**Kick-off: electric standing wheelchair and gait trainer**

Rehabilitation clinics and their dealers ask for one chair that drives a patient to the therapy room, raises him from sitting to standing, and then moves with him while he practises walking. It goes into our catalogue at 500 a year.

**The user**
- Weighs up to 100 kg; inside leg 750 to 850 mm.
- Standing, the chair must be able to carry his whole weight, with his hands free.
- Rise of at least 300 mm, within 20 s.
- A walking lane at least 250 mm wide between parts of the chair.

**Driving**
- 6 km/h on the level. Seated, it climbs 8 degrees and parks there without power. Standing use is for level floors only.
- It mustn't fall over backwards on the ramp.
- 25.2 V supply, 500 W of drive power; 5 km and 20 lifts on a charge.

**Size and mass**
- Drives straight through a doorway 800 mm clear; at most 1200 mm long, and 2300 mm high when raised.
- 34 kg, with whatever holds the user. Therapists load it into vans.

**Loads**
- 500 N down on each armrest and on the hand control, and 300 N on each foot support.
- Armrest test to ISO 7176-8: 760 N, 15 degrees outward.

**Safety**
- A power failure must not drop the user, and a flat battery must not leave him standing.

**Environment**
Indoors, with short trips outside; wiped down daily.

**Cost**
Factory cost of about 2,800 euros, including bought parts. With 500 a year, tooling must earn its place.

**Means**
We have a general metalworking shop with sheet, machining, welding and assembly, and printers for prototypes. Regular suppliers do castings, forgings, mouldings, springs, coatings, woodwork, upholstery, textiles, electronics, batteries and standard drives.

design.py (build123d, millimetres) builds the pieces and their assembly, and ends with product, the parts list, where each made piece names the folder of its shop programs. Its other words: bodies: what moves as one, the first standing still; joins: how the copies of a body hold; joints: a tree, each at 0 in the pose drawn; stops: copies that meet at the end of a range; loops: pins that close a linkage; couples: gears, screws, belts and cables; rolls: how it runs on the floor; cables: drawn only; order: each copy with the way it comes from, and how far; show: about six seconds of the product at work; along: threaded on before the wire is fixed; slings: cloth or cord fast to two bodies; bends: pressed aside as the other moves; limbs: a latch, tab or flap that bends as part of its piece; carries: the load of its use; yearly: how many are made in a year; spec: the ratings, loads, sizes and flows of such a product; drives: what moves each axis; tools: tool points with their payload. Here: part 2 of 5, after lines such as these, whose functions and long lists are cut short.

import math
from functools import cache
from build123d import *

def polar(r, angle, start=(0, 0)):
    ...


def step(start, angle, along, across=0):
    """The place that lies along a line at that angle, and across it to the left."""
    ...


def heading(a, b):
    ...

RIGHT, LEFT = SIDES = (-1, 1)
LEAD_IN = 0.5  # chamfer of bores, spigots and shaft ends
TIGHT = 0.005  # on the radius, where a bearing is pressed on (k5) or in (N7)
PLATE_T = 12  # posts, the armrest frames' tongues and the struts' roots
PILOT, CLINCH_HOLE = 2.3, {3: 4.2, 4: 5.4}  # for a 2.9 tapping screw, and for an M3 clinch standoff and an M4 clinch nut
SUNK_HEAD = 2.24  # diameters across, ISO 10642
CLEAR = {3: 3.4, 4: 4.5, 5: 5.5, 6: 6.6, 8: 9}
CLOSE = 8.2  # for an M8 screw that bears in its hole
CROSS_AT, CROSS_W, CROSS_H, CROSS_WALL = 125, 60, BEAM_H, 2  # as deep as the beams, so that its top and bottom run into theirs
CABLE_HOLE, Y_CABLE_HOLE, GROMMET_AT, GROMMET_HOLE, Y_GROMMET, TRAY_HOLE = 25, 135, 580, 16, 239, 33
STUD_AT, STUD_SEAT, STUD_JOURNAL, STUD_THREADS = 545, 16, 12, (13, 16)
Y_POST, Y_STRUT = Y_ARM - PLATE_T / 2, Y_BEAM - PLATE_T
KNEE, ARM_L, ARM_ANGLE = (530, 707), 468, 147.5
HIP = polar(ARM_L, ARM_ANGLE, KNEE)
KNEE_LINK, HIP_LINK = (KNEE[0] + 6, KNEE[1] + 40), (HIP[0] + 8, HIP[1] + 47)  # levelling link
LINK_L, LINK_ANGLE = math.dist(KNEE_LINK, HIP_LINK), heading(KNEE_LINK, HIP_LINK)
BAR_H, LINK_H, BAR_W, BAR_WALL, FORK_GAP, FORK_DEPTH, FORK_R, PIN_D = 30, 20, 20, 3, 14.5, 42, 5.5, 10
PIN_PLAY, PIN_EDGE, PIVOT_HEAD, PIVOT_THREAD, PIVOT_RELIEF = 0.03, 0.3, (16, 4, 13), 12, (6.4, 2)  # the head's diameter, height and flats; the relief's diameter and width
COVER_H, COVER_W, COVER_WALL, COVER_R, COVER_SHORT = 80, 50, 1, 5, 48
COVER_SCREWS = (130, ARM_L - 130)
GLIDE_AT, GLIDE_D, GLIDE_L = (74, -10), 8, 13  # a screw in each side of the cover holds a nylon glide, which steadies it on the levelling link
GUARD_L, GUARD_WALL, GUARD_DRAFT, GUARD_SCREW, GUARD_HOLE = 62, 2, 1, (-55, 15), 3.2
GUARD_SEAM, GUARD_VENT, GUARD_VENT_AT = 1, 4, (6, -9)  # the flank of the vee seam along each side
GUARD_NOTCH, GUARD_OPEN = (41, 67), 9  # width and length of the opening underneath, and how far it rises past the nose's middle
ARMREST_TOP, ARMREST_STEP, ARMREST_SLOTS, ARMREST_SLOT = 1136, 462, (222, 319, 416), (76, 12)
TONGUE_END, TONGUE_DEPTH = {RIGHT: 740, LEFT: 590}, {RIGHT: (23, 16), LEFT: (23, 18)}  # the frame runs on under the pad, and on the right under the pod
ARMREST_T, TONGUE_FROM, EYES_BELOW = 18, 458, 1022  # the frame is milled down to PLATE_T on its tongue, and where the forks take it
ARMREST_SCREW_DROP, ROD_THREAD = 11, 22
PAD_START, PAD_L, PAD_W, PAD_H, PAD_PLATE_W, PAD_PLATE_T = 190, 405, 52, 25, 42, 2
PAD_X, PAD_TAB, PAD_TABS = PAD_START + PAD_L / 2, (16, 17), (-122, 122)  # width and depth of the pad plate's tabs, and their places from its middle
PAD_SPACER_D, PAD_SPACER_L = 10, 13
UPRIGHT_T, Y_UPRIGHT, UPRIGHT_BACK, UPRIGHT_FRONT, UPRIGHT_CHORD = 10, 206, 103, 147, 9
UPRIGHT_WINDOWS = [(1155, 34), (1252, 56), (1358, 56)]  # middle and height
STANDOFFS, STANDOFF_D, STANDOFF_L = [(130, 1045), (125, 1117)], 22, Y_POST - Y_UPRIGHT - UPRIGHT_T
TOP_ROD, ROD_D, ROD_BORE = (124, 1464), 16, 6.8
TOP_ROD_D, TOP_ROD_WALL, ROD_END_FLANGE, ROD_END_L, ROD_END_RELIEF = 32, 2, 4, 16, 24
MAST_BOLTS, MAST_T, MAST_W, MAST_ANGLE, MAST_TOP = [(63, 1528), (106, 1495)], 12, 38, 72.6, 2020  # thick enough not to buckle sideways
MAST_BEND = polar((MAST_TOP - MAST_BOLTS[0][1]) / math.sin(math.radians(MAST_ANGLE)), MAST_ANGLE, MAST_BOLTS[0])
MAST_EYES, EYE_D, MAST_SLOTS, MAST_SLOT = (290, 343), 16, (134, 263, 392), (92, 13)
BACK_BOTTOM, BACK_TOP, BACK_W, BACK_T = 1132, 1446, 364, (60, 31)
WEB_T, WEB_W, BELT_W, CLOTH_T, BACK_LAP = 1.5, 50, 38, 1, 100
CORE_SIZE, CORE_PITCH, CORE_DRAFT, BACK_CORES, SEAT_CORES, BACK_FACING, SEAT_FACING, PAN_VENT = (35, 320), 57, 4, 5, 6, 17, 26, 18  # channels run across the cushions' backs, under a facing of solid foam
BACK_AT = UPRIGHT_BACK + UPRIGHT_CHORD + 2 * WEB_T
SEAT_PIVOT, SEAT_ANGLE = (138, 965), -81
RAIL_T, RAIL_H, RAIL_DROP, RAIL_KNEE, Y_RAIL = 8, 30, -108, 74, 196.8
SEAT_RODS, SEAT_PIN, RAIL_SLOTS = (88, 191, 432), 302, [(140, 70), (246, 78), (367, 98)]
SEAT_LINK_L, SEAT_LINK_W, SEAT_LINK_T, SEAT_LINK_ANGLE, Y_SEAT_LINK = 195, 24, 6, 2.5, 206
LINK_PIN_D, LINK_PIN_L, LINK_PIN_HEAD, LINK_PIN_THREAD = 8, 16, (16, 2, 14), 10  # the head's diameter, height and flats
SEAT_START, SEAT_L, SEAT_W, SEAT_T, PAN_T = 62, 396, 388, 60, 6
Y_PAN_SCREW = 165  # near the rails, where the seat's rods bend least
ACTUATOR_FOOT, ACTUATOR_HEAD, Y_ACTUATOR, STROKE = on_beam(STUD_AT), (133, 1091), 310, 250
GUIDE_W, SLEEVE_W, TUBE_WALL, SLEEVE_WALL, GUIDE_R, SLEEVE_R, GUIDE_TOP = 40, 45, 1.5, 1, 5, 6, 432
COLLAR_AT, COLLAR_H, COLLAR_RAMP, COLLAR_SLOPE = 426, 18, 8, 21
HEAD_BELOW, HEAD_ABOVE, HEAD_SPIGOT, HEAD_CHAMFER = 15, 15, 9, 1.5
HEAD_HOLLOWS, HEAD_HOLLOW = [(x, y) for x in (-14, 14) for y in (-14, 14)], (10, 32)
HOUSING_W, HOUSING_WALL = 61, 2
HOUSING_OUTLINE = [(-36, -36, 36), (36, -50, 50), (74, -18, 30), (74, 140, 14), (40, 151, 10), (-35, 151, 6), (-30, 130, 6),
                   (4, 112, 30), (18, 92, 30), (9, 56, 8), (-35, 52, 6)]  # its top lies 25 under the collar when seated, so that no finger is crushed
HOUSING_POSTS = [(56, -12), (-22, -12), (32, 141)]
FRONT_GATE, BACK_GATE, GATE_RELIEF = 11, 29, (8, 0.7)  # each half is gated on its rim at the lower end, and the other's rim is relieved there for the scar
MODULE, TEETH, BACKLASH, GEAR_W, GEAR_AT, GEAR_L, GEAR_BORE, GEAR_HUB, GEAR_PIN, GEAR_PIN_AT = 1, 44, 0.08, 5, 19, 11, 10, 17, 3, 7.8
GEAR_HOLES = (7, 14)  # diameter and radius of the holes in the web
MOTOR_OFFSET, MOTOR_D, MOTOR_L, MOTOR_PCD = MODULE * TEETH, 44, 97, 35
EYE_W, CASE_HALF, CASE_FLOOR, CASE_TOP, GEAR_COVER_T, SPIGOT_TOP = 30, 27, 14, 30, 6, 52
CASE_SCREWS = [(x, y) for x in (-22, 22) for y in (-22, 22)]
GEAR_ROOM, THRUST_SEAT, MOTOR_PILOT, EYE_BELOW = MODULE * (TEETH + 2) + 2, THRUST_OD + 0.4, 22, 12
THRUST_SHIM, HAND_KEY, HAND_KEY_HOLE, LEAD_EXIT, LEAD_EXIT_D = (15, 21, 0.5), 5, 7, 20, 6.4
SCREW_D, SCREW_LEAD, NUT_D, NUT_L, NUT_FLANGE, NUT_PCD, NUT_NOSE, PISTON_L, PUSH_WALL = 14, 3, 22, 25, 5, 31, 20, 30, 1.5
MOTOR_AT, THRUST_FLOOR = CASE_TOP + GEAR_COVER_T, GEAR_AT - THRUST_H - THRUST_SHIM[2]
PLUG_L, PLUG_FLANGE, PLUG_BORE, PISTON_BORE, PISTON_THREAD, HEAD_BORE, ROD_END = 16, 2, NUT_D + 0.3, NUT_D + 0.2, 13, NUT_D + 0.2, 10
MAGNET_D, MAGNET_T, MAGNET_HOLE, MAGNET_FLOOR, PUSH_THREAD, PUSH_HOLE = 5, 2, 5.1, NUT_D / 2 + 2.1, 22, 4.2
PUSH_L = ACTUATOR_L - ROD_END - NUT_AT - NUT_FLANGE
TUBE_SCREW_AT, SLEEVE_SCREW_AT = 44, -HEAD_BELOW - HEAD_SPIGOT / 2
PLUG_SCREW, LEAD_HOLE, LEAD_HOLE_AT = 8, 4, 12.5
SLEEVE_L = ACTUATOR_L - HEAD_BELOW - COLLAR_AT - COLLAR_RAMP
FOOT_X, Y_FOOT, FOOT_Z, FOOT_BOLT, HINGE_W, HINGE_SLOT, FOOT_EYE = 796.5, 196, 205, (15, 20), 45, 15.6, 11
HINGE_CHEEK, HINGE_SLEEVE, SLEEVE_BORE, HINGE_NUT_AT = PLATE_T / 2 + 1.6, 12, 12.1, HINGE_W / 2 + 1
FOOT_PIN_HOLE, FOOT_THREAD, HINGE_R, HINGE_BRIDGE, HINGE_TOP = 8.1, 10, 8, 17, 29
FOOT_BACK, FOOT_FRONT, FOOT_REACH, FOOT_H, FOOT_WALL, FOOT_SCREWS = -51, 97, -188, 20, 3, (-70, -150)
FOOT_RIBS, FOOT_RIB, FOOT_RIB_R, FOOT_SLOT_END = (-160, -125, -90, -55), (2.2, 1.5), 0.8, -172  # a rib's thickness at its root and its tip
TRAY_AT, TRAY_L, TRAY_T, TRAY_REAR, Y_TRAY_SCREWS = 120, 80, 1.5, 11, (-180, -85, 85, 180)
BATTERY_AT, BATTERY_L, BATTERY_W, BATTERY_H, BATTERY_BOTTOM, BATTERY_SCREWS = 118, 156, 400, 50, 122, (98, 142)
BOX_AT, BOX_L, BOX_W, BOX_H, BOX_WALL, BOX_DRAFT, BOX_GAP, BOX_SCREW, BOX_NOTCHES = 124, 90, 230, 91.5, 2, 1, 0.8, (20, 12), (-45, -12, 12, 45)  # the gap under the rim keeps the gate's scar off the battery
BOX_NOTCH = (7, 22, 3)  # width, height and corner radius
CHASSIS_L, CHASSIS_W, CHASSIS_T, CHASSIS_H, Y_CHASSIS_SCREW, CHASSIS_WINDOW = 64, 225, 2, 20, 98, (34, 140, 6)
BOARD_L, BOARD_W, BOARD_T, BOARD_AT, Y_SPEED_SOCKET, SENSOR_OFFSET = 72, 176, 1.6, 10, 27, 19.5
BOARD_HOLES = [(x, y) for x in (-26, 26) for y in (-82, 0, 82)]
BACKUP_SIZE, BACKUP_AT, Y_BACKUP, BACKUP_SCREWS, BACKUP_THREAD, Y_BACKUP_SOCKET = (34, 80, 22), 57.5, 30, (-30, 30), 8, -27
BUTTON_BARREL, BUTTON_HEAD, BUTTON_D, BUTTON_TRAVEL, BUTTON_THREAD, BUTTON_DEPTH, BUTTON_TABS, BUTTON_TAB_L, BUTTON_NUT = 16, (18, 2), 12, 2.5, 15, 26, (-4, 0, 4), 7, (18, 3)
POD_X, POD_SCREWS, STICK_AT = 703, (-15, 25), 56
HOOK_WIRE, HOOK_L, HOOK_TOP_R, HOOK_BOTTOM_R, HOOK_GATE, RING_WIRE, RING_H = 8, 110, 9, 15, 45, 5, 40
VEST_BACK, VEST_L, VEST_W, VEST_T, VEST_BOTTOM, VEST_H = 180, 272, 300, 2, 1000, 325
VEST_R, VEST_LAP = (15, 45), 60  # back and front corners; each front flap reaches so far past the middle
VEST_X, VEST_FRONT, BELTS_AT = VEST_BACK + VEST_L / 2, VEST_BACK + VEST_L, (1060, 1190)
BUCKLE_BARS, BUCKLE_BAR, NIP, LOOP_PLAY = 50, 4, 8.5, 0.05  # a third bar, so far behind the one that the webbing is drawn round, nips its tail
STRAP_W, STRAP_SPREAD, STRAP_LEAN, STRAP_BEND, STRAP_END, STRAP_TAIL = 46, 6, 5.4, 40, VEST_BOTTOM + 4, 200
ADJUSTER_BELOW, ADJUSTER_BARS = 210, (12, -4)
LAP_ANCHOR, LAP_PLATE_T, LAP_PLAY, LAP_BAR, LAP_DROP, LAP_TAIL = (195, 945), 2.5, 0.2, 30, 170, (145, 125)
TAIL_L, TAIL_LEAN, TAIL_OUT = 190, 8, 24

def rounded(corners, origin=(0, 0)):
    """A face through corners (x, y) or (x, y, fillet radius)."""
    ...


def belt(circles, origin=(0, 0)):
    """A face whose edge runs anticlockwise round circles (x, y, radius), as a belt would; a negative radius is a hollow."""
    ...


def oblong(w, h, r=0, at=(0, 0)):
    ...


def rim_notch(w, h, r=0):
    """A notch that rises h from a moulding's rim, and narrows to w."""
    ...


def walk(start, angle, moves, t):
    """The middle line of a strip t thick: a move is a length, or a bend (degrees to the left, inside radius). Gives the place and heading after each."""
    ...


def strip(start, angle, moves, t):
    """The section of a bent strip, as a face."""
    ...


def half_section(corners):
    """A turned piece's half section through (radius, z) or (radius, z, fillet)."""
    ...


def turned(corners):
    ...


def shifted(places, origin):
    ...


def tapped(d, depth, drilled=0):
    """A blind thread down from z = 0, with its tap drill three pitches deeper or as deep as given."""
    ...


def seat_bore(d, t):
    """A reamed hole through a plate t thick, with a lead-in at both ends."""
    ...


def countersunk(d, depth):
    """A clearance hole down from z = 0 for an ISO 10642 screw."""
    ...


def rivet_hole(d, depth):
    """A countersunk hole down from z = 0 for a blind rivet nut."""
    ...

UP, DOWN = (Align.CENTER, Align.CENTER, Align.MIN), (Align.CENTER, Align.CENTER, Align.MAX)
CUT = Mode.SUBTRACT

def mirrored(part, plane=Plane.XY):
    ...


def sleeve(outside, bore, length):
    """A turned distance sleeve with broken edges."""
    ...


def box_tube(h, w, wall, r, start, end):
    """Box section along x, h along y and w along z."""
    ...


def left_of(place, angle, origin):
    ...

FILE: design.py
def make_foot_hinge():
    """The hinge's axis is x; its back, at +y, lies on the strut."""
    back = Y_STRUT - Y_FOOT
    with BuildPart() as hinge:
        extrude(Plane.YZ * rounded([(-FOOT_EYE, -FOOT_EYE, HINGE_R), (back, -FOOT_EYE), (back, HINGE_TOP), (-FOOT_EYE, HINGE_TOP)]), HINGE_W / 2, both=True)
        extrude(Plane.YZ.offset(HINGE_CHEEK) * rounded([(-20, -20), (20, -20), (20, HINGE_BRIDGE), (FOOT_EYE, HINGE_BRIDGE), (FOOT_EYE, 30), (-20, 30)]), -HINGE_SLOT, mode=CUT)  # the bridge that is left stops the raised footplate
        Cylinder(FOOT_PIN_HOLE / 2, HINGE_W, rotation=(0, 90, 0), mode=CUT)
        extrude(Plane.YZ * Face(Wire.make_circle(SLEEVE_BORE / 2)), -HINGE_W, mode=CUT)
        with Locations(*[(s * FOOT_BOLT[0], 0, FOOT_BOLT[1]) for s in SIDES]):
            Cylinder(CLEAR[8] / 2, 40, rotation=(90, 0, 0), mode=CUT)
    return hinge.part


def make_hinge_sleeve():
    """Slides in one cheek, so that two disc springs under the lock nut keep the friction washers squeezed, to 1.2 N m"""
    return sleeve(HINGE_SLEEVE, CLOSE, HINGE_NUT_AT - HINGE_CHEEK)


def make_foot_arm():
    """Its heel bears on the strut when the footplate is level."""
    back = Y_STRUT - Y_FOOT
    with BuildPart() as arm:
        extrude(belt([(0, 0, FOOT_EYE), (-167, FOOT_EYE - 3, 3), (-167, -1, 3), (-30, -43, -30), (back - 3, -20, 3), (back - 3, -13, 3)]), PLATE_T)
        add(seat_bore(FOOT_PIN_HOLE, PLATE_T), mode=CUT)
        with Locations(*[Location((x, FOOT_EYE, PLATE_T / 2), (-90, 0, 0)) for x in FOOT_SCREWS]):
            add(tapped(5, FOOT_THREAD), mode=CUT)
    return arm.part


FOOT_BOTTOM = FOOT_EYE + FOOT_WALL - FOOT_H


def footplate_skin(wall=0):
    notch, w = HINGE_W / 2 + 3 + wall, wall
    plan = rounded([(FOOT_BACK + w, FOOT_REACH + w, 18 - w), (FOOT_FRONT - w, FOOT_REACH + w, 22 - w), (FOOT_FRONT - w, -40 - w / 2, 30 - w), (72 - w / 2, -10 - w, 20 - w), (notch, -10 - w, 6 - w), (notch, -32 - w, 4 + w),
                    (-notch, -32 - w, 4 + w), (-notch, -10 - w, 6 - w), (FOOT_BACK + w, -10 - w, 12 - w)])
    with BuildPart() as skin:
        extrude(Pos(Z=FOOT_BOTTOM) * plan, FOOT_H - wall, taper=2)
        fillet(skin.edges().group_by(Axis.Z)[-1], wall / 2 if wall else 2.5)
    return skin.part


def footplate_slot():
    """The arm lies in here"""
    return Solid.extrude(Pos(0, FOOT_SLOT_END, FOOT_BOTTOM) * (Plane.XZ * rim_notch(PLATE_T + 0.4, FOOT_H - FOOT_WALL)), (0, -FOOT_REACH, 0))


def make_footplate_left():
    root, tip = FOOT_RIB
    flank = [(tip / 2, FOOT_BOTTOM + 3, 0), (root / 2, FOOT_EYE, FOOT_RIB_R), (root, FOOT_EYE, 0), (root, FOOT_EYE + 1, 0)]
    with BuildPart() as room:
        add(footplate_skin(FOOT_WALL))
        for y in FOOT_RIBS:
            extrude(Plane.YZ * rounded([(y + s * half, z, r) for s in SIDES for half, z, r in flank[::s]]), 100, both=True, mode=CUT)  # ribs
    with BuildPart() as plate:
        add(footplate_skin())
        add(room.part, mode=CUT)
        add(footplate_slot(), mode=CUT)
        with Locations(*[(0, y) for y in FOOT_SCREWS]):
            Hole(CLEAR[5] / 2)
    return plate.part


def make_footplate_right():
    return mirrored(make_footplate_left(), Plane.XZ)


# ---------------------------------------------------------------- lift arms

def forked_bar(h, length):
    """A box tube with a pin hole and a fork at each end"""
    with BuildPart() as bar:
        add(box_tube(h, BAR_W, BAR_WALL, 0, -h / 2, length + h / 2))
        with BuildSketch():
            with Locations((length / 2, 0)):
                SlotCenterToCenter(length, h)
        extrude(amount=BAR_W, both=True, mode=Mode.INTERSECT)
        for x in (0, length):
            extrude(Plane.XZ * oblong(2 * FORK_DEPTH, FORK_GAP, FORK_R, (x, 0)), h, both=True, mode=CUT)
        with Locations((0, 0, -BAR_W / 2), (length, 0, -BAR_W / 2)):
            add(seat_bore(PIN_D, BAR_W), mode=CUT)
    return bar.part


def make_pivot_screw():
    """A fitted bolt, whose plain shank bears in both cheeks of a fork and ends at z = 0. A washer spans the thread's relief, and the lock nut draws it onto the shank with 8 N m"""
    r, c, (head, k, flats), (neck, relief) = (PIN_D - PIN_PLAY) / 2, PIN_EDGE, PIVOT_HEAD, PIVOT_RELIEF
    with BuildPart() as screw:
        revolve(half_section([(0, -PIVOT_THREAD), (3.2, -PIVOT_THREAD), (4, 0.8 - PIVOT_THREAD), (4, 0), (r - c, 0), (r, c), (r, BAR_W), (head / 2, BAR_W), (head / 2, BAR_W + k - LEAD_IN),
                              (head / 2 - LEAD_IN, BAR_W + k), (0, BAR_W + k)]), Axis.Z)  # M8
        revolve(Plane.XZ * oblong(2, relief, 0, (neck / 2 + 1, -relief / 2)), Axis.Z, mode=CUT)
        with Locations(*[(s * (flats / 2 + 2), 0, BAR_W) for s in SIDES]):
            Box(4, head, k, align=UP, mode=CUT)
    return screw.part


def make_lift_bar():
    with BuildPart() as bar:
        add(forked_bar(BAR_H, ARM_L))
        with Locations(*[Location((x, BAR_H / 2, 0), (-90, 0, 0)) for x in COVER_SCREWS]):
            add(rivet_hole(4, BAR_WALL), mode=CUT)
    return bar.part


def make_levelling_link():
    return forked_bar(LINK_H, LINK_L)


GUARD_PILOTS = [(-GUARD_SCREW[0], -1), (ARM_L + GUARD_SCREW[0], 1)]  # along the cover, and in which wall


def make_arm_cover():
    """x runs from the knee to the hip; +y is its underside."""
    with BuildPart() as cover:
        add(box_tube(COVER_H, COVER_W, COVER_WALL, COVER_R, COVER_SHORT, ARM_L - COVER_SHORT))
        with Locations(*[Location((x, 0, 0), (-90, 0, 0)) for x in COVER_SCREWS]):
            Cylinder(CLEAR[4] / 2, COVER_H, align=UP, mode=CUT)
        with Locations(*[Location((x, 0, s * GUARD_SCREW[1]), (-90 * wall, 0, 0)) for x, wall in GUARD_PILOTS for s in SIDES]):
            Cylinder(PILOT / 2, COVER_H, align=UP, mode=CUT)
        with Locations(GLIDE_AT):
            Hole(CLEAR[4] / 2)
    return cover.part


def guard_skin(wall=0):
    grow, slope = GUARD_WALL + 0.3 - wall, math.tan(math.radians(GUARD_DRAFT))
    h, w = COVER_H / 2 + grow, COVER_W / 2 + grow
    with BuildPart() as skin:
        extrude(belt([(-GUARD_L, h, 0), (-GUARD_L, -h, 0), (0, 0, h - GUARD_L * slope)]), w, both=True)
        extrude(Plane.XZ * rounded([(-GUARD_L, -w), (h, (h + GUARD_L) * slope - w), (h, w - (h + GUARD_L) * slope), (-GUARD_L, w)]), h, both=True, mode=Mode.INTERSECT)
        fillet([e for e in skin.edges() if abs(e.center().Z) > 20 and e.center().X > 1 - GUARD_L], COVER_R + grow - 0.3)
        if not wall:
            with Locations(*[Rot(turn, 0, 0) * Pos(-GUARD_L, 0, w) * Rot(0, GUARD_DRAFT, 0) for turn in (0, 180)]):
                Box(4 * GUARD_L, GUARD_SEAM, GUARD_SEAM, rotation=(45, 0, 0), mode=CUT)
    return skin.part


def guard_notch():
    """The post and the cables pass here. Its sides lean"""
    return Solid.extrude(Plane((-GUARD_L, GUARD_OPEN, 0), (0, 0, 1), (0, 1, 0)) * rim_notch(*GUARD_NOTCH), (0, -COVER_H, 0))


def guard_blank():
    w, h = GUARD_NOTCH
    with BuildPart() as guard:
        add(guard_skin())
        add(guard_skin(GUARD_WALL), mode=CUT)
        add(guard_notch(), mode=CUT)
        extrude(Plane.XZ.offset(-GUARD_OPEN) * rounded([(h - GUARD_L, -w / 2), (45, -20), (45, 20), (h - GUARD_L, w / 2)]), COVER_H, mode=CUT)  # it runs on round the nose
    return guard.part


def make_pivot_guard():
    """A hood over the pivots at either end of an arm; its nose points to +x."""
    with BuildPart() as guard:
        add(guard_blank())
        with Locations(*[Location((GUARD_SCREW[0], 0, s * GUARD_SCREW[1]), (-90, 0, 0)) for s in SIDES]):
            Cylinder(GUARD_HOLE / 2, COVER_H, align=UP, mode=CUT)
        with Locations(GUARD_VENT_AT):
            Hole(GUARD_VENT / 2)
    return guard.part


# ---------------------------------------------------------------- actuators

def case_plan():
    return belt([(5 - CASE_HALF, 5 - CASE_HALF, 5), (MOTOR_OFFSET, 0, CASE_HALF), (5 - CASE_HALF, CASE_HALF - 5, 5)])


def make_gear_case():
    """Holds the gears and the thrust bearing, and ends in the lower eye"""
    with BuildPart() as case:
        extrude(Pos(Z=CASE_FLOOR) * case_plan(), CASE_TOP - CASE_FLOOR)
        extrude(Pos(Z=CASE_FLOOR) * oblong(EYE_W, EYE_W, 3), -CASE_FLOOR - EYE_BELOW)
        with BuildSketch(Plane.XY.offset(CASE_TOP)):
            with Locations((0, 0), (MOTOR_OFFSET, 0)):
                Circle(GEAR_ROOM / 2)
        extrude(amount=GEAR_AT - 0.5 - CASE_TOP, mode=CUT)
        with Locations((0, 0, THRUST_FLOOR)):
            Cylinder(THRUST_SEAT / 2, GEAR_AT, align=UP, mode=CUT)  # 51100, on a shim that is picked to leave the screw 0.05 to 0.15 of end play
        with Locations((MOTOR_OFFSET, 0)):
            Hole(GEAR_BORE / 2 + 0.25)  # the motor's shaft ends here, for lowering by hand
        with Locations(Location((0, EYE_W / 2, 0), (90, 0, 0))):
            add(seat_bore(STUD_JOURNAL + 2, EYE_W), mode=CUT)
        with Locations(*[(x, y, CASE_TOP) for x, y in CASE_SCREWS]):
            Cylinder(4 / 2, CASE_TOP - CASE_FLOOR, align=DOWN, mode=CUT)  # M4
    return case.part


def inside_guide(play, corner=0):
    """The section that fits in the guide tube; one corner may be cut off for the limit switches."""
    a, r = GUIDE_W / 2 - TUBE_WALL - play, GUIDE_R - TUBE_WALL
    last = [(corner - a, a), (-a, a - corner)] if corner else [(-a, a, r)]
    return rounded([(-a, -a, r), (a, -a, r), (a, a, r), *last])


def make_gear_cover():
    """Carries the motor, the screw's bearing and the guide tube"""
    with BuildPart() as cover:
        extrude(Pos(Z=CASE_TOP) * case_plan(), GEAR_COVER_T)
        extrude(Pos(Z=MOTOR_AT) * inside_guide(0.1, 12), SPIGOT_TOP - MOTOR_AT)
        Hole(MOTOR_PILOT / 2)
        revolve(half_section([(0, CASE_TOP), (13 + LEAD_IN, CASE_TOP), (13 - TIGHT, CASE_TOP + LEAD_IN), (13 - TIGHT, CASE_TOP + 8), (0, CASE_TOP + 8)]), Axis.Z, mode=CUT)  # 6000
        with Locations((MOTOR_OFFSET, 0)):
            Hole(MOTOR_PILOT / 2)
        with Locations(Location((MOTOR_OFFSET, 0, CASE_TOP), (180, 0, 0))):
            with PolarLocations(MOTOR_PCD / 2, 4, 45):
                add(countersunk(4, GEAR_COVER_T), mode=CUT)
        with Locations(*CASE_SCREWS):
            Hole(CLEAR[4] / 2)
        with Locations((0, 0, TUBE_SCREW_AT)):
            Cylinder(4 / 2, GUIDE_W, rotation=(90, 0, 0), mode=CUT)  # M4
    return cover.part


def involute_teeth(module, teeth, backlash):
    pitch, pressure = module * teeth / 2, math.radians(20)
    base, tip, root = pitch * math.cos(pressure), pitch + module, pitch - 1.25 * module
    involute = lambda r: math.tan(a := math.acos(min(base / r, 1))) - a
    half = lambda r: math.degrees((math.pi * module / 2 - backlash) / (2 * pitch) + involute(pitch) - involute(r))
    edges = []
    for k in range(teeth):
        at = 360 * k / teeth
        rise, fall = ([polar(r, at + way * half(r)) for r in (root, pitch, tip)] for way in (-1, 1))
        edges += [Edge.make_three_point_arc(*rise), Edge.make_three_point_arc(rise[2], polar(tip, at), fall[2]), Edge.make_three_point_arc(*fall[::-1]),
                  Edge.make_line(fall[0], polar(root, at + 360 / teeth - half(root)))]
    return Face(Wire(edges))


def make_spur_gear():
    """One is pinned to the motor and one to the screw, whose pull it passes to the ball bearing and whose push to the thrust bearing"""
    with BuildPart() as gear:
        extrude(involute_teeth(MODULE, TEETH, BACKLASH), GEAR_W)
        Cylinder(GEAR_HUB / 2, GEAR_L - 0.4, align=UP)
        Cylinder(7.5, GEAR_L, align=UP)
        add(seat_bore(GEAR_BORE, GEAR_L), mode=CUT)
        with PolarLocations(GEAR_HOLES[1], 6):
            Hole(GEAR_HOLES[0] / 2)
        with Locations((0, 0, GEAR_PIN_AT)):
            Cylinder(GEAR_PIN / 2, GEAR_HUB + 1, rotation=(90, 0, 0), mode=CUT)
    return gear.part


def make_guide_tube():
    with BuildPart() as tube:
        add(box_tube(GUIDE_W, GUIDE_W, TUBE_WALL, GUIDE_R, MOTOR_AT, GUIDE_TOP))
        with Locations((TUBE_SCREW_AT, 0, 0)):
            Cylinder(CLEAR[4] / 2, GUIDE_W, rotation=(90, 0, 0), mode=CUT)
        with Locations(*[Location((GUIDE_TOP - PLUG_SCREW, s * GUIDE_W / 2, 0), (-90 * s, 0, 0)) for s in SIDES]):
            add(countersunk(3, 2 * TUBE_WALL), mode=CUT)
        with Locations((TUBE_SCREW_AT, LEAD_HOLE_AT, 0)):
            Cylinder(LEAD_HOLE / 2, GUIDE_W, align=UP, mode=CUT)  # the limit switches' lead
    return tube.part


def make_rod_guide():
    """Plugs the guide tube's top and guides the push rod"""
    with BuildPart() as plug:
        extrude(oblong(GUIDE_W, GUIDE_W, GUIDE_R), PLUG_FLANGE)
        extrude(inside_guide(0.1), -PLUG_L)
        Hole(PLUG_BORE / 2)
        with Locations((0, 0, -PLUG_SCREW)):
            Cylinder(3 / 2, GUIDE_W, rotation=(90, 0, 0), mode=CUT)  # M3
        with Locations(*[Location((0, s * GUIDE_W / 2, -PLUG_SCREW), (-90 * s, 0, 0)) for s in SIDES]):
            Cone(0, SUNK_HEAD * 3 / 2, SUNK_HEAD * 3 / 2, align=DOWN, mode=CUT)
    return plug.part


def make_piston():
    """Slides in the square tube and keeps the nut from turning. The magnet goes in across the bore, and the push rod shuts it in"""
    with BuildPart() as piston:
        extrude(inside_guide(0.2, 13), PISTON_L)
        add(seat_bore(PISTON_BORE, PISTON_L), mode=CUT)
        with Locations(Rot(180, 0, 0)):
            with PolarLocations(NUT_PCD / 2, 2, -45):
                add(tapped(4, PISTON_THREAD), mode=CUT)
        with Locations(Plane((*polar(MAGNET_FLOOR, 135), PISTON_L / 2), z_dir=(1, -1, 0))):
            add(turned([(0, GUIDE_W), (MAGNET_HOLE / 2, GUIDE_W), (MAGNET_HOLE / 2, 0), (0, -0.3 * MAGNET_HOLE)]), mode=CUT)
    return piston.part


PUSH_HOLE_AT = PUSH_L + ROD_END + SLEEVE_SCREW_AT


def make_push_rod():
    """It pushes under a hanging user and pulls under a seated one: it is screwed onto the nut, and the head's two screws reach through its wall and keep it from turning"""
    with BuildPart() as rod:
        Cylinder(NUT_D / 2, PUSH_L, align=UP)
        Hole(NUT_D / 2 - PUSH_WALL)
        Cylinder(NUT_NOSE / 2, PUSH_THREAD, align=UP, mode=CUT)  # M20 x 1
        with Locations((0, 0, PUSH_HOLE_AT)):
            Cylinder(PUSH_HOLE / 2, NUT_D + 1, rotation=(0, 90, 0), mode=CUT)
    return rod.part


def make_screw_guide():
    """Steadies the screw's tip in the push rod, and stops the nut at full stroke"""
    return sleeve(NUT_D - 2 * PUSH_WALL - 0.4, CLEAR[6], 8)


def make_actuator_head():
    """The upper eye, with its pin along y."""
    with BuildPart() as head:
        extrude(Pos(Z=-HEAD_BELOW) * oblong(SLEEVE_W, SLEEVE_W, SLEEVE_R), HEAD_BELOW + HEAD_ABOVE)
        chamfer(head.edges().group_by(Axis.Z)[-1], HEAD_CHAMFER)
        extrude(Pos(Z=-HEAD_BELOW) * oblong(*[SLEEVE_W - 2 * SLEEVE_WALL - 0.2] * 2, SLEEVE_R - SLEEVE_WALL), -HEAD_SPIGOT)
        with Locations((0, 0, -ROD_END)):
            Cylinder(HEAD_BORE / 2, 20, align=DOWN, mode=CUT)
        with Locations(Location((0, SLEEVE_W / 2, 0), (90, 0, 0))):
            add(seat_bore(STUD_JOURNAL + 2, SLEEVE_W), mode=CUT)
        with Locations((0, 0, SLEEVE_SCREW_AT)):
            Cylinder(4 / 2, SLEEVE_W, rotation=(0, 90, 0), mode=CUT)  # M4
        (d, depth), bottom = HEAD_HOLLOW, -HEAD_BELOW - HEAD_SPIGOT
        with Locations(*HEAD_HOLLOWS):
            add(turned([(0, bottom), (d / 2, bottom), (d / 2, bottom + depth), (0, bottom + depth + 0.3 * d)]), mode=CUT)
    return head.part


def make_outer_tube():
    with BuildPart() as tube:
        add(box_tube(SLEEVE_W, SLEEVE_W, SLEEVE_WALL, SLEEVE_R, -HEAD_BELOW - SLEEVE_L, -HEAD_BELOW))
        with Locations((SLEEVE_SCREW_AT, 0)):
            Hole(CLEAR[4] / 2)
    return tube.part


def collar_skin():
    waist = Pos(Z=COLLAR_RAMP) * oblong(SLEEVE_W + 4.2, SLEEVE_W + 4.2, SLEEVE_R + 2.5)
    with BuildPart() as skin:
        extrude(waist, COLLAR_H - COLLAR_RAMP, taper=-1)
        extrude(waist, -COLLAR_RAMP, taper=COLLAR_SLOPE)
    return skin.part


def make_tube_collar():
    """Caps the outer tube and slides on the guide tube. It runs out in a ramp with no ledge, which pushes a finger aside as it nears the housing."""
    with BuildPart() as collar:
        add(collar_skin())
        extrude(Pos(Z=COLLAR_RAMP) * oblong(SLEEVE_W + 0.2, SLEEVE_W + 0.2, SLEEVE_R), COLLAR_H, taper=-0.5, mode=CUT)
        extrude(oblong(GUIDE_W + 0.6, GUIDE_W + 0.6, GUIDE_R), COLLAR_RAMP, taper=-0.5, mode=CUT)
    return collar.part


def housing_skin(wall=0):
    """Half of the actuator's black housing, lying on its parting: y along the tube."""
    plan = rounded(HOUSING_OUTLINE)
    with BuildPart() as skin:
        extrude(Face(plan.outer_wire().offset_2d(-wall)) if wall else plan, HOUSING_W / 2 - wall, taper=1, dir=(0, 0, 1))
        fillet(skin.edges().group_by(Axis.Z)[-1], 5 - wall)
    return skin.part


def housing_notches(other_gate):
    """At the lower end the lead leaves, and a hex key goes in to wind a failed actuator"""
    window = Solid.extrude(Plane.XZ.offset(-45) * rim_notch(GUIDE_W, GUIDE_W / 2, GUIDE_R), (0, GUIDE_TOP, 0))  # for the guide tube; its sides lean
    mouths = [Solid.make_cylinder(d / 2, GUIDE_TOP, Plane((x, 0, 0), z_dir=(0, -1, 0))) for x, d in ((LEAD_EXIT, LEAD_EXIT_D), (MOTOR_OFFSET, HAND_KEY_HOLE))]
    return [window, *mouths, Solid.extrude(Pos(other_gate) * (Plane.XZ * rim_notch(*GATE_RELIEF)), (0, -GUIDE_TOP, 0))]


def housing_half(screwed, other_gate):
    top = HOUSING_W / 2
    with BuildPart() as half:
        add(housing_skin())
        add(housing_skin(HOUSING_WALL), mode=CUT)
        add(housing_notches(other_gate), mode=CUT)
        Hole(20 / 2)
        with Locations(*HOUSING_POSTS):
            if screwed:
                Cone(4.8, 5.2, top - 1, align=UP)
                add(screw_well(), mode=CUT)
                Hole(3.2 / 2)
            else:
                Cone(2.9, 3.2, top - 1, align=UP)
                Cone(1.2, 1.1, top - 4, align=UP, mode=CUT)
    return half.part


def screw_well():
    return Solid.make_cone(3.1, 3.4, HOUSING_W / 2 - 3, Plane.XY.offset(3))


def make_housing_front():
    return housing_half(False, BACK_GATE)


def make_housing_back():
    return mirrored(housing_half(True, FRONT_GATE))


# ---------------------------------------------------------------- upper frame and seat

ARMREST_STEPS = {"tongue": ((TONGUE_FROM, ARMREST_TOP), -90, PLATE_T), "eyes": ((HIP[0], EYES_BELOW), 180, PLATE_T)}
ARMREST_SCREWS = [(PAD_X + x, ARMREST_TOP - ARMREST_SCREW_DROP) for x in PAD_TABS]


def armrest_slots():
    with BuildSketch() as slots:
        with Locations(*shifted([(x, ARMREST_TOP - 14) for x in ARMREST_SLOTS], HIP)):
            SlotOverall(*ARMREST_SLOT)
    return slots.faces()


def armrest_blank(side):
    top, end, (root, tip) = ARMREST_TOP, TONGUE_END[side], TONGUE_DEPTH[side]
    under = [(ARMREST_STEP - 12, top - 19, 10), (ARMREST_STEP + 14, top - root - 20, -20), (end - 70, top - tip - 30, -30), (end - 4, top - tip + 4, 4)]
    return belt([(*HIP, 15), (140, 1040, 26), (178, 1089, -12), *under, (end - 4, top - 4, 4), (124, top - 16, 16), (134, 1050, 24)], HIP)


def armrest_frame(side):
    """Bears 760 N at 15 degrees outward on the pad's front (ISO 7176-8). The pad's screws go in from the side, so that the top edge, which is in tension, is unbroken. z runs outward from its inner face."""
    with BuildPart() as frame:
        extrude(armrest_blank(side) - armrest_slots(), ARMREST_T)
        for place, angle, t in ARMREST_STEPS.values():
            extrude(Pos(Z=t) * left_of(place, angle, HIP), ARMREST_T, mode=CUT)
        with Locations(*shifted([HIP, HIP_LINK], HIP)):
            add(seat_bore(PIN_D + 2, PLATE_T), mode=CUT)
        with Locations(*shifted([ACTUATOR_HEAD], HIP)):
            add(seat_bore(STUD_SEAT, ARMREST_T), mode=CUT)
        with Locations(*shifted(STANDOFFS, HIP)):
            Hole(CLOSE / 2)
        with Locations(*shifted(ARMREST_SCREWS, HIP)):
            Hole(4 / 2)  # M4
    return frame.part


def make_armrest_frame_right():
    with BuildPart() as frame:
        add(armrest_frame(RIGHT))
        with Locations(*[Location((POD_X + x - HIP[0], ARMREST_TOP - HIP[1], PLATE_T / 2), (-90, 0, 0)) for x in POD_SCREWS]):
            Cylinder(CLEAR[5] / 2, TONGUE_DEPTH[RIGHT][0], align=DOWN, mode=CUT)
    return frame.part


def make_armrest_frame_left():
    return mirrored(armrest_frame(LEFT))


TAB_ROOT = PLATE_T / 2 + PAD_SPACER_L - PAD_PLATE_T


def pad_plate_plan():
    return oblong(PAD_L - 10, PAD_PLATE_W, 10, (0, TAB_ROOT - PAD_PLATE_W / 2))


def make_pad_plate():
    """Lies on the frame's top; two tabs hang from its inner edge, and are screwed to the frame's side over spacers"""
    t, (w, depth) = PAD_PLATE_T, PAD_TAB
    with BuildPart() as plate:
        extrude(pad_plate_plan(), t)
        for x in PAD_TABS:
            extrude(Plane.YZ.offset(x) * strip((TAB_ROOT, t / 2), 0, [(-90, t), depth - t], t), w / 2, both=True)
        with Locations(*[(x, TAB_ROOT, -ARMREST_SCREW_DROP) for x in PAD_TABS]):
            Cylinder(CLEAR[4] / 2, PAD_PLATE_W, rotation=(90, 0, 0), mode=CUT)
    return plate.part


def make_pad_spacer():
    return sleeve(PAD_SPACER_D, CLEAR[4], PAD_SPACER_L)


def make_armrest_pad():
    with BuildPart() as pad:
        extrude(oblong(PAD_L, PAD_W, 14), PAD_H, taper=4)
        fillet(pad.edges().group_by(Axis.Z)[-1], 8)
    return pad.part


def make_standoff():
    return sleeve(STANDOFF_D, 8.5, STANDOFF_L)


def make_upright():
    """A lug reaches forward from the seat's hinge, for the lap belt."""
    middle, half = (UPRIGHT_BACK + UPRIGHT_FRONT) / 2, (UPRIGHT_FRONT - UPRIGHT_BACK) / 2
    with BuildPart() as upright:
        extrude(belt([(*SEAT_PIVOT, 14), (*LAP_ANCHOR, 12), (UPRIGHT_FRONT + 25, 995, -25), (UPRIGHT_FRONT - 62, 1462, 62), (*MAST_BOLTS[0], 15), (UPRIGHT_BACK - 35, 1456, -35),
                      (UPRIGHT_BACK + 60, 1110, 60)], SEAT_PIVOT), UPRIGHT_T)
        with BuildSketch():
            for z, h in UPRIGHT_WINDOWS:
                with Locations(*shifted([(middle, z)], SEAT_PIVOT)):
                    RectangleRounded(2 * (half - UPRIGHT_CHORD), h, 3)
            with Locations(*shifted([(middle, 1427)], SEAT_PIVOT)):
                SlotOverall(42, 14, rotation=90)
        extrude(amount=UPRIGHT_T, mode=CUT)
        with Locations(*shifted([*STANDOFFS, TOP_ROD, *MAST_BOLTS], SEAT_PIVOT)):
            Hole(CLOSE / 2)
        add(seat_bore(PIN_D, UPRIGHT_T), mode=CUT)
        with Locations(*shifted([LAP_ANCHOR], SEAT_PIVOT)):
            add(seat_bore(LINK_PIN_D, UPRIGHT_T), mode=CUT)
    return upright.part

def make_overhead_arm():
    r, origin = MAST_W / 2, MAST_BOLTS[0]
    inside = step((MAST_BEND[0] + MAST_W * 0.5 * math.tan(math.radians(MAST_ANGLE / 2)), MAST_TOP - r), MAST_ANGLE / 2 - 90, 8 / math.cos(math.radians(MAST_ANGLE / 2)))
    corner = step(MAST_BEND, 90 + MAST_ANGLE / 2, (r - 8) / math.cos(math.radians(MAST_ANGLE / 2)))
    with BuildPart() as arm:
        extrude(belt([(*origin, r), (*MAST_BOLTS[1], 14), (*step(origin, MAST_ANGLE, 28, -r - 14), -14), (*inside, -8), (MAST_EYES[1], MAST_TOP, r), (*corner, 8)], origin), MAST_T)
        with BuildSketch():
            with Locations(*[polar(at, MAST_ANGLE) for at in MAST_SLOTS]):
                SlotOverall(*MAST_SLOT, rotation=MAST_ANGLE)
        extrude(amount=MAST_T, mode=CUT)
        with Locations(*shifted([(x, MAST_TOP) for x in MAST_EYES], origin)):
            Hole(EYE_D / 2)
        with Locations(*shifted(MAST_BOLTS, origin)):
            Hole(CLOSE / 2)
    return arm.part


def cross_rod(half, holes=()):
    with BuildPart() as rod:
        Cylinder(ROD_D / 2, 2 * half, rotation=(0, 90, 0))
        Cylinder(ROD_BORE / 2, 2 * half, rotation=(0, 90, 0), mode=CUT)
        with Locations(*[Location((s * half, 0, 0), (0, 90 * s, 0)) for s in SIDES]):
            add(tapped(8, ROD_THREAD), mode=CUT)
        for x in holes:
            with Locations((x, 0)):
                Hole(5 / 2)  # M5
    return rod.part


def make_back_rod():
    return cross_rod(Y_UPRIGHT)


def make_seat_rod():
    return cross_rod(Y_RAIL, [s * Y_PAN_SCREW for s in SIDES])


def make_top_rod():
    """Braces the uprights and the overhead arms against a walker's sway."""
    with BuildPart() as tube:
        Cylinder(TOP_ROD_D / 2, 2 * (Y_UPRIGHT - ROD_END_FLANGE))
        Hole(TOP_ROD_D / 2 - TOP_ROD_WALL)
    return tube.part


def make_top_rod_end():
    """Welded into the tube. It bears on the upright with its rim alone, so that the joint stays shut up to 85 N m"""
    r, spigot, c = TOP_ROD_D / 2, TOP_ROD_D / 2 - TOP_ROD_WALL - 0.1, LEAD_IN
    with BuildPart() as end:
        revolve(half_section([(0, -c), (ROD_END_RELIEF / 2, -c), (ROD_END_RELIEF / 2, 0), (r, 0), (r, -ROD_END_FLANGE), (spigot, -ROD_END_FLANGE), (spigot, c - ROD_END_L), (spigot - c, -ROD_END_L), (0, -ROD_END_L)]), Axis.Z)
        Hole(8 / 2)  # M8
    return end.part


def back_strap_path():
    """Seen from above: it runs behind the cushion, through each upright's window and round its rear chord, and closes on its own back with hook-and-loop tape, which sets its tension."""
    t = r = WEB_T
    reach = Y_UPRIGHT + UPRIGHT_T - r
    slope = (UPRIGHT_CHORD + 2 * r - 0.05 - 2 * (r + t / 2) * (1 - math.cos(math.radians(45)))) / math.sin(math.radians(45))
    tail = [(-90, r), UPRIGHT_CHORD, (-90, r), UPRIGHT_T - r + 1, (-45, r), slope, (45, r), BACK_LAP]
    end, angle = walk((BACK_AT - t / 2, -reach), -90, tail, t)[-1]
    return (end[0], -end[1]), 180 - angle, [*tail[::-1], 2 * reach, *tail], t


def make_back_strap():
    with BuildPart() as strap:
        extrude(strip(*back_strap_path()), WEB_W / 2, both=True)
    return strap.part


BACK_L = BACK_TOP - BACK_BOTTOM


def back_plan(inset):
    return oblong(BACK_L - 2 * inset, BACK_W - 2 * inset, 30 - inset, (BACK_L / 2, 0))


def back_skin(inset=0):
    """Lies on its back, x up the backrest; it is thickest in the small of the back."""
    with BuildPart() as skin:
        extrude(back_plan(inset), BACK_T[0] + 5, taper=2)
        split(bisect_by=Plane((0, 0, BACK_T[0]), z_dir=(BACK_T[0] - BACK_T[1], 0, BACK_L)).offset(-inset), keep=Keep.BOTTOM)
        fillet(skin.faces().sort_by(SortBy.AREA)[-2].edges(), 14 - inset)
    return skin.part


def make_back_cover():
    with BuildPart() as cover:
        add(back_skin())
        add(back_skin(CLOTH_T), mode=CUT)
    return cover.part


def make_back_panel():
    """Closes the cover behind the foam, and clings to the back straps with hook-and-loop tape"""
    with BuildPart() as panel:
        extrude(back_plan(CLOTH_T + 0.02), CLOTH_T)
    return panel.part


def foam_core(depth):
    with BuildPart() as core:
        extrude(oblong(*CORE_SIZE, 8), depth, taper=CORE_DRAFT)
    return core.part


def make_back_cushion():
    with BuildPart() as cushion:
        add(back_skin(CLOTH_T))
        split(bisect_by=Plane.XY.offset(CLOTH_T))
        for core in GridLocations(CORE_PITCH, 0, BACK_CORES, 1).local_locations:
            x = BACK_L / 2 + core.position.X
            with Locations((x, 0)):
                add(foam_core(BACK_T[0] - (BACK_T[0] - BACK_T[1]) * x / BACK_L - BACK_FACING), mode=CUT)
    return cushion.part


def make_seat_rail_right():
    """The hinge is the origin; the rail cranks down from it and runs forward under the cushion."""
    r = RAIL_H / 2
    crank = heading((0, 0), (RAIL_KNEE, RAIL_DROP))
    with BuildPart() as rail:
        extrude(belt([(0, 0, r), (RAIL_KNEE, RAIL_DROP, r), (SEAT_RODS[-1], RAIL_DROP, r), (RAIL_KNEE + (r + 10) * math.tan(math.radians(-crank / 2)), RAIL_DROP + r + 10, -10)]), RAIL_T)
        with BuildSketch():
            for x, length in RAIL_SLOTS:
                with Locations((x, RAIL_DROP)):
                    SlotOverall(length, 13)
            with Locations(polar(82, crank)):
                SlotOverall(66, 13, rotation=crank)
        extrude(amount=RAIL_T, mode=CUT)
        add(seat_bore(PIN_D + 2, RAIL_T), mode=CUT)
        with Locations((SEAT_PIN, RAIL_DROP)):
            add(seat_bore(8, RAIL_T), mode=CUT)
        with Locations(*[(x, RAIL_DROP, RAIL_T) for x in SEAT_RODS]):
            add(countersunk(8, RAIL_T), mode=CUT)
    return rail.part


def make_seat_rail_left():
    return mirrored(make_seat_rail_right())


def make_seat_link():
    with BuildPart() as link:
        extrude(belt([(0, 0, SEAT_LINK_W / 2), (SEAT_LINK_L, 0, SEAT_LINK_W / 2)]), SEAT_LINK_T)
        with Locations((0, 0), (SEAT_LINK_L, 0)):
            add(seat_bore(10, SEAT_LINK_T), mode=CUT)
    return link.part


def make_link_pin():
    """For the pivots beside the user's hips: its low, rounded head lies toward him, under z = 0, and its screw goes in from outside"""
    r, c, (head, k, flats) = (LINK_PIN_D - PIN_PLAY) / 2, PIN_EDGE, LINK_PIN_HEAD
    with BuildPart() as pin:
        revolve(half_section([(0, -k), (head / 2, -k, 1.5), (head / 2, 0), (r, 0), (r, LINK_PIN_L - c), (r - c, LINK_PIN_L), (0, LINK_PIN_L)]), Axis.Z)
        with GridLocations(flats + 4, 0, 2, 1):
            Box(4, head, k, align=DOWN, mode=CUT)
        with Locations((0, 0, LINK_PIN_L)):
            add(tapped(5, LINK_PIN_THREAD), mode=CUT)
    return pin.part


PAN_SCREWS = [(x, s * Y_PAN_SCREW) for x in SEAT_RODS for s in SIDES]


def make_seat_pan():
    inset = CLOTH_T + 0.2
    with BuildPart() as pan:
        extrude(oblong(SEAT_L - 2 * inset, SEAT_W - 2 * inset, 30 - inset, (SEAT_START + SEAT_L / 2, 0)), PAN_T)
        with Locations(*[(x, y, PAN_T) for x, y in PAN_SCREWS]):
            add(countersunk(5, PAN_T), mode=CUT)
        with Locations((SEAT_START + SEAT_L / 2, 0)):
            with GridLocations(CORE_PITCH, CORE_PITCH, SEAT_CORES, SEAT_CORES):
                Hole(PAN_VENT / 2)  # the cushion's cores breathe through these
    return pan.part


def seat_skin(inset=0):
    """z = 0 is the top of the pan."""
    with BuildPart() as skin:
        extrude(Pos(Z=-PAN_T) * oblong(SEAT_L - 2 * inset, SEAT_W - 2 * inset, 30 - inset), PAN_T + SEAT_T - inset, taper=2)
        fillet(skin.edges().group_by(Axis.Z)[-1], 14 - inset)
    return skin.part


def make_seat_cover():
    """Stretched over the foam, and glued round the pan's edge."""
    with BuildPart() as cover:
        add(seat_skin())
        add(seat_skin(CLOTH_T), mode=CUT)
    return cover.part


def make_seat_cushion():
    with BuildPart() as cushion:
        add(seat_skin(CLOTH_T))
        split(bisect_by=Plane.XY)
        with GridLocations(CORE_PITCH, 0, SEAT_CORES, 1):
            add(foam_core(SEAT_T - SEAT_FACING), mode=CUT)
    return cushion.part


# ---------------------------------------------------------------- battery tray and lift controller

TRAY_FRONT, TRAY_END = BATTERY_BOTTOM - CROSS_H / 2, BATTERY_BOTTOM - CROSS_H / 2 + 20
TRAY_BEND = 2 * TRAY_T
TRAY_HALF = BATTERY_W / 2 + TRAY_T
TRAY_VENTS = [(y, z) for y in range(-150, 151, 50) for z in (25, 50)]
TRAY_SLOTS, TRAY_SLOT, TRAY_END_VENTS, VENT_D = [(s * 130, 74) for s in SIDES], (80, 11), [(-12, 65), (14, 50)], 8
TRAY_END_HOLES = [(x - TRAY_AT, TRAY_END - 10) for x in BATTERY_SCREWS]


def make_battery_tray():
    """The protective box of the drive controller; the battery is its lid, and the plugs are reached over its low rear wall."""
    t, b = TRAY_T, TRAY_BEND
    with BuildPart() as tray:
        extrude(Plane.XZ * strip((t / 2 - TRAY_L / 2, TRAY_REAR), -90, [TRAY_REAR - b, (90, t), TRAY_L - 2 * b, (90, t), TRAY_FRONT - b], t), TRAY_HALF - b, both=True)
        extrude(Plane.YZ * strip((t / 2 - TRAY_HALF, TRAY_END), -90, [TRAY_END - b, (90, t), 2 * (TRAY_HALF - b), (90, t), TRAY_END - b], t), TRAY_L / 2 - b, both=True)
        with Locations(*[(CROSS_AT - TRAY_AT, y) for y in Y_TRAY_SCREWS]):
            Hole(CLEAR[5] / 2)
        with Locations(*[(CROSS_AT - TRAY_AT, s * Y_CABLE_HOLE) for s in SIDES]):
            Hole(TRAY_HOLE / 2)
        with BuildSketch(Plane.YZ.offset(TRAY_L / 2)):
            with Locations(*TRAY_VENTS):
                Circle(VENT_D / 2)
            with Locations(*TRAY_SLOTS):
                SlotOverall(*TRAY_SLOT)
        extrude(amount=-t, mode=CUT)
        with BuildSketch(Plane.XZ):
            with Locations(*TRAY_END_HOLES):
                Circle(CLEAR[5] / 2)
            with Locations(*TRAY_END_VENTS):
                Circle(VENT_D / 2)
        extrude(amount=TRAY_HALF, both=True, mode=CUT)
    return tray.part


def make_control_chassis():
    t = CHASSIS_T
    with BuildPart() as chassis:
        extrude(Plane.YZ * strip(((t - CHASSIS_W) / 2, CHASSIS_H), -90, [CHASSIS_H - 2 * t, (90, t), CHASSIS_W - 4 * t, (90, t), CHASSIS_H - 2 * t], t), CHASSIS_L / 2, both=True)
        with Locations(*[(0, s * Y_CHASSIS_SCREW) for s in SIDES]):
            Hole(CLEAR[5] / 2)
        extrude(oblong(*CHASSIS_WINDOW), t, mode=CUT)
        with Locations(*BOARD_HOLES):
            Hole(CLINCH_HOLE[3] / 2)
        with Locations(*[(s * BOX_SCREW[0], 0, BOX_SCREW[1]) for s in SIDES]):
            Cylinder(CLINCH_HOLE[4] / 2, CHASSIS_W, rotation=(90, 0, 0), mode=CUT)
    return chassis.part


def control_skin(wall=0):
    with BuildPart() as skin:
        extrude(oblong(BOX_L - 2 * wall, BOX_W - 2 * wall, 14 - wall), BOX_H - wall, taper=BOX_DRAFT)
        fillet(skin.edges().group_by(Axis.Z)[-1], 11 - wall)
    return skin.part


def control_notches():
    """The cables pass here, through the rear wall."""
    return [Solid.extrude(Pos(Y=y) * (Plane.YZ * rim_notch(*BOX_NOTCH)), (-BOX_L, 0, 0)) for y in BOX_NOTCHES]


def control_blank():
    with BuildPart() as box:
        add(control_skin())
        add(control_skin(BOX_WALL), mode=CUT)
        add(control_notches(), mode=CUT)
    return box.part


def make_control_box():
    with BuildPart() as box:
        add(control_blank())
        with Locations(*[(s * BOX_SCREW[0], 0, BOX_SCREW[1] - BOX_GAP) for s in SIDES]):
            Cylinder(CLEAR[4] / 2, BOX_W + 2, rotation=(90, 0, 0), mode=CUT)
        with Locations(Location((0, 0, BACKUP_AT), (-90, 0, 0))):
            Cylinder(BUTTON_BARREL / 2 + 0.1, BOX_W, align=UP, mode=CUT)  # the lowering button
        with Locations(*[Location((0, Y_BACKUP + y, BACKUP_AT), (0, -90, 0)) for y in BACKUP_SCREWS]):
            Cylinder(CLEAR[4] / 2, BOX_L, align=UP, mode=CUT)
    return box.part


def make_lift_board():
    """Two relays reverse each actuator and a transistor lies in series with them; a small controller keeps the sides in step, and it and a comparator limit the force. It is lacquered against damp"""
    with BuildPart() as board:
        extrude(oblong(BOARD_L, BOARD_W), BOARD_T)
        with Locations(*BOARD_HOLES):
            Hole(3.2 / 2)
    return board.part


# ---------------------------------------------------------------- harness

# From each ring two straps run down the vest's side, across both belts, and the leg strap, in a padded sleeve, joins their ends under the crotch; the vest's mesh carries no weight.
# The sliders and the leg buckles set the crotch from 690 to 930 over the floor, and the belts draw the vest's flaps over each other to a girth of 820 to 1120.
# A tape is a straight length of webbing. Its frame has x along it and z square to its face; a move is a length, or a bend (degrees toward z, inside radius, skew of the bend's line).

def skew_of(move):
    return move[2] if isinstance(move, tuple) and len(move) > 2 else 0


def bent(move, share=1):
    """From the frame where a bend begins to the one that lies that share of the way round it."""
    angle, r, skew = move[0] * share, math.copysign(move[1] + WEB_T / 2, move[0]), math.radians(skew_of(move))
    line = Vector(math.sin(skew), math.cos(skew))
    return Location(line * (math.radians(angle) * r * math.tan(skew)) + Vector(0, 0, r), line, -angle) * Pos(Z=-r)


def lay(frame, moves):
    """The tape's frame at its start and after each move."""
    frames = [frame]
    for move in moves:
        frames.append(frames[-1] * (bent(move) if isinstance(move, tuple) else Pos(move)))
    return frames


def toward(frame, direction, r):
    """The bend that turns a tape to that direction."""
    x, y, z = (Location((0, 0, 0), frame.orientation).inverse() * Pos(*Vector(direction).normalized())).position
    skew = math.atan2(y, 1 - x)
    return math.degrees(math.atan2(z, x * math.cos(skew) - y * math.sin(skew))), r, math.degrees(skew)


def both_ways(frame, behind, ahead):
    """The start and the moves of a tape that runs through a frame; behind are its moves from there backward."""
    back = Rot(0, 0, 180)
    return lay(frame * back, behind)[-1] * back, [*behind[::-1], *ahead]


def sided(frame, s):
    """A frame of the left side, or its mirror image on the right."""
    plane = Plane(frame)
    return Plane(*[(v.X, s * v.Y, v.Z) for v in (plane.origin, plane.x_dir, plane.z_dir)]).location


def tape(start, moves, w, t=WEB_T):
    with BuildPart() as webbing:
        for frame, before, move, after in zip(lay(start, moves), [0, *moves], moves, [*moves[1:], 0]):
            if isinstance(move, tuple):
                skew, count = skew_of(move), math.ceil(abs(move[0]) / 25) + 2
                section = Rot(0, 0, -skew) * Plane.YZ.location * oblong(w / math.cos(math.radians(skew)), t)
                if skew:
                    loft([frame * bent(move, k / count) * section for k in range(count + 1)])
                else:
                    pivot = Axis((0, 0, math.copysign(move[1] + WEB_T / 2, move[0])), (0, -move[0], 0))
                    add(frame * Solid.revolve(section, abs(move[0]), pivot))
            else:
                a, b = (w / 2 * math.tan(math.radians(skew_of(bend))) for bend in (before, after))
                extrude(frame * Pos(Z=-t / 2) * rounded([(-a, -w / 2), (move - b, -w / 2), (move + b, w / 2), (a, w / 2)]), t)
    return webbing.part


def round_a_bar(way, length):
    """Takes webbing round a bar, toward its z (1) or away from it (-1), and back along itself: as a stitched lap, or under the nip as a free tail."""
    slope = (BUCKLE_BAR - LOOP_PLAY - (BUCKLE_BAR / 2 + 2 * WEB_T) * (1 - math.cos(math.radians(50)))) / math.sin(math.radians(50))
    return [(230 * way, BUCKLE_BAR / 2), slope, (-50 * way, WEB_T), length]


VEST_FLAP = VEST_W / 2 - VEST_T - VEST_R[1]  # from the middle of the front to its corner


def round_the_body(grow, short=0):
    """Seen from above, from the left front corner round the back to the right one; grow is how far outside the vest's inner face it lies."""
    back, front, side = (90, VEST_R[0] + grow), (90, VEST_R[1] + grow), VEST_L - 2 * VEST_T - sum(VEST_R)
    return [front, side - short, back, VEST_W - 2 * (VEST_T + VEST_R[0]), back, side, front]


def vest_path():
    """The left flap lies inside the right one."""
    inset, flap = VEST_T + 0.5, VEST_LAP + VEST_FLAP
    return ((VEST_L - VEST_T) / 2 - inset, -VEST_LAP), 90, [flap, *round_the_body(0, inset), flap], VEST_T


ARM_SCOOP, NECK_SCOOP = (MAST_EYES[0] - VEST_X, 76, 90), (190, 80)  # middle, width and depth; width and depth


def make_vest():
    (x, w, depth), (neck, drop) = ARM_SCOOP, NECK_SCOOP
    with BuildPart() as vest:
        extrude(strip(*vest_path()), VEST_H)
        extrude(Plane.XZ * oblong(w, 2 * depth, w / 2 - 2, (x, VEST_H)), VEST_W, both=True, mode=CUT)
        extrude(Plane.YZ * rounded([(-neck / 2, VEST_H), (-VEST_LAP, VEST_H - drop), (VEST_LAP, VEST_H - drop), (neck / 2, VEST_H)]), VEST_L, mode=CUT)
    return vest.part


def belt_path(tail, *hanging):
    """Stitched round the buckle's left bar, and drawn round its right one. It is sewn to the vest's back and sides, and slides over the flaps."""
    frame, front = Plane(((VEST_L + WEB_T) / 2, BUCKLE_BARS / 2), (0, 1, 0), (-1, 0, 0)).location, VEST_FLAP - BUCKLE_BARS / 2
    return *both_ways(frame, round_a_bar(-1, 1.5 * BELT_W), [front, *round_the_body(VEST_T), front, *round_a_bar(-1, tail), *hanging]), BELT_W


def chest_belt_path():
    return belt_path(VEST_FLAP - BUCKLE_BARS / 2)


def waist_belt_path():
    return belt_path(NIP + BUCKLE_BAR, (90, WEB_T), TAIL_OUT, (180, WEB_T, 45 + TAIL_LEAN / 2), TAIL_L)


def make_chest_belt():
    return tape(*chest_belt_path())


def make_waist_belt():
    """Its tail hangs beside the buckle."""
    return tape(*waist_belt_path())


# About the left ring's bar: where the strap's rear leg comes up to the bar, and the slider on that leg.
FOLD_R = (RING_WIRE + WEB_T) / 2
OVER_THE_RING = Rot(-STRAP_LEAN, 0, 0) * Pos(-math.pi / 2 * FOLD_R * math.tan(math.radians(STRAP_SPREAD)), FOLD_R) * Rot(0, STRAP_SPREAD, 0) * Plane.ZX.location
ADJUSTER = OVER_THE_RING * Pos(-ADJUSTER_BELOW)
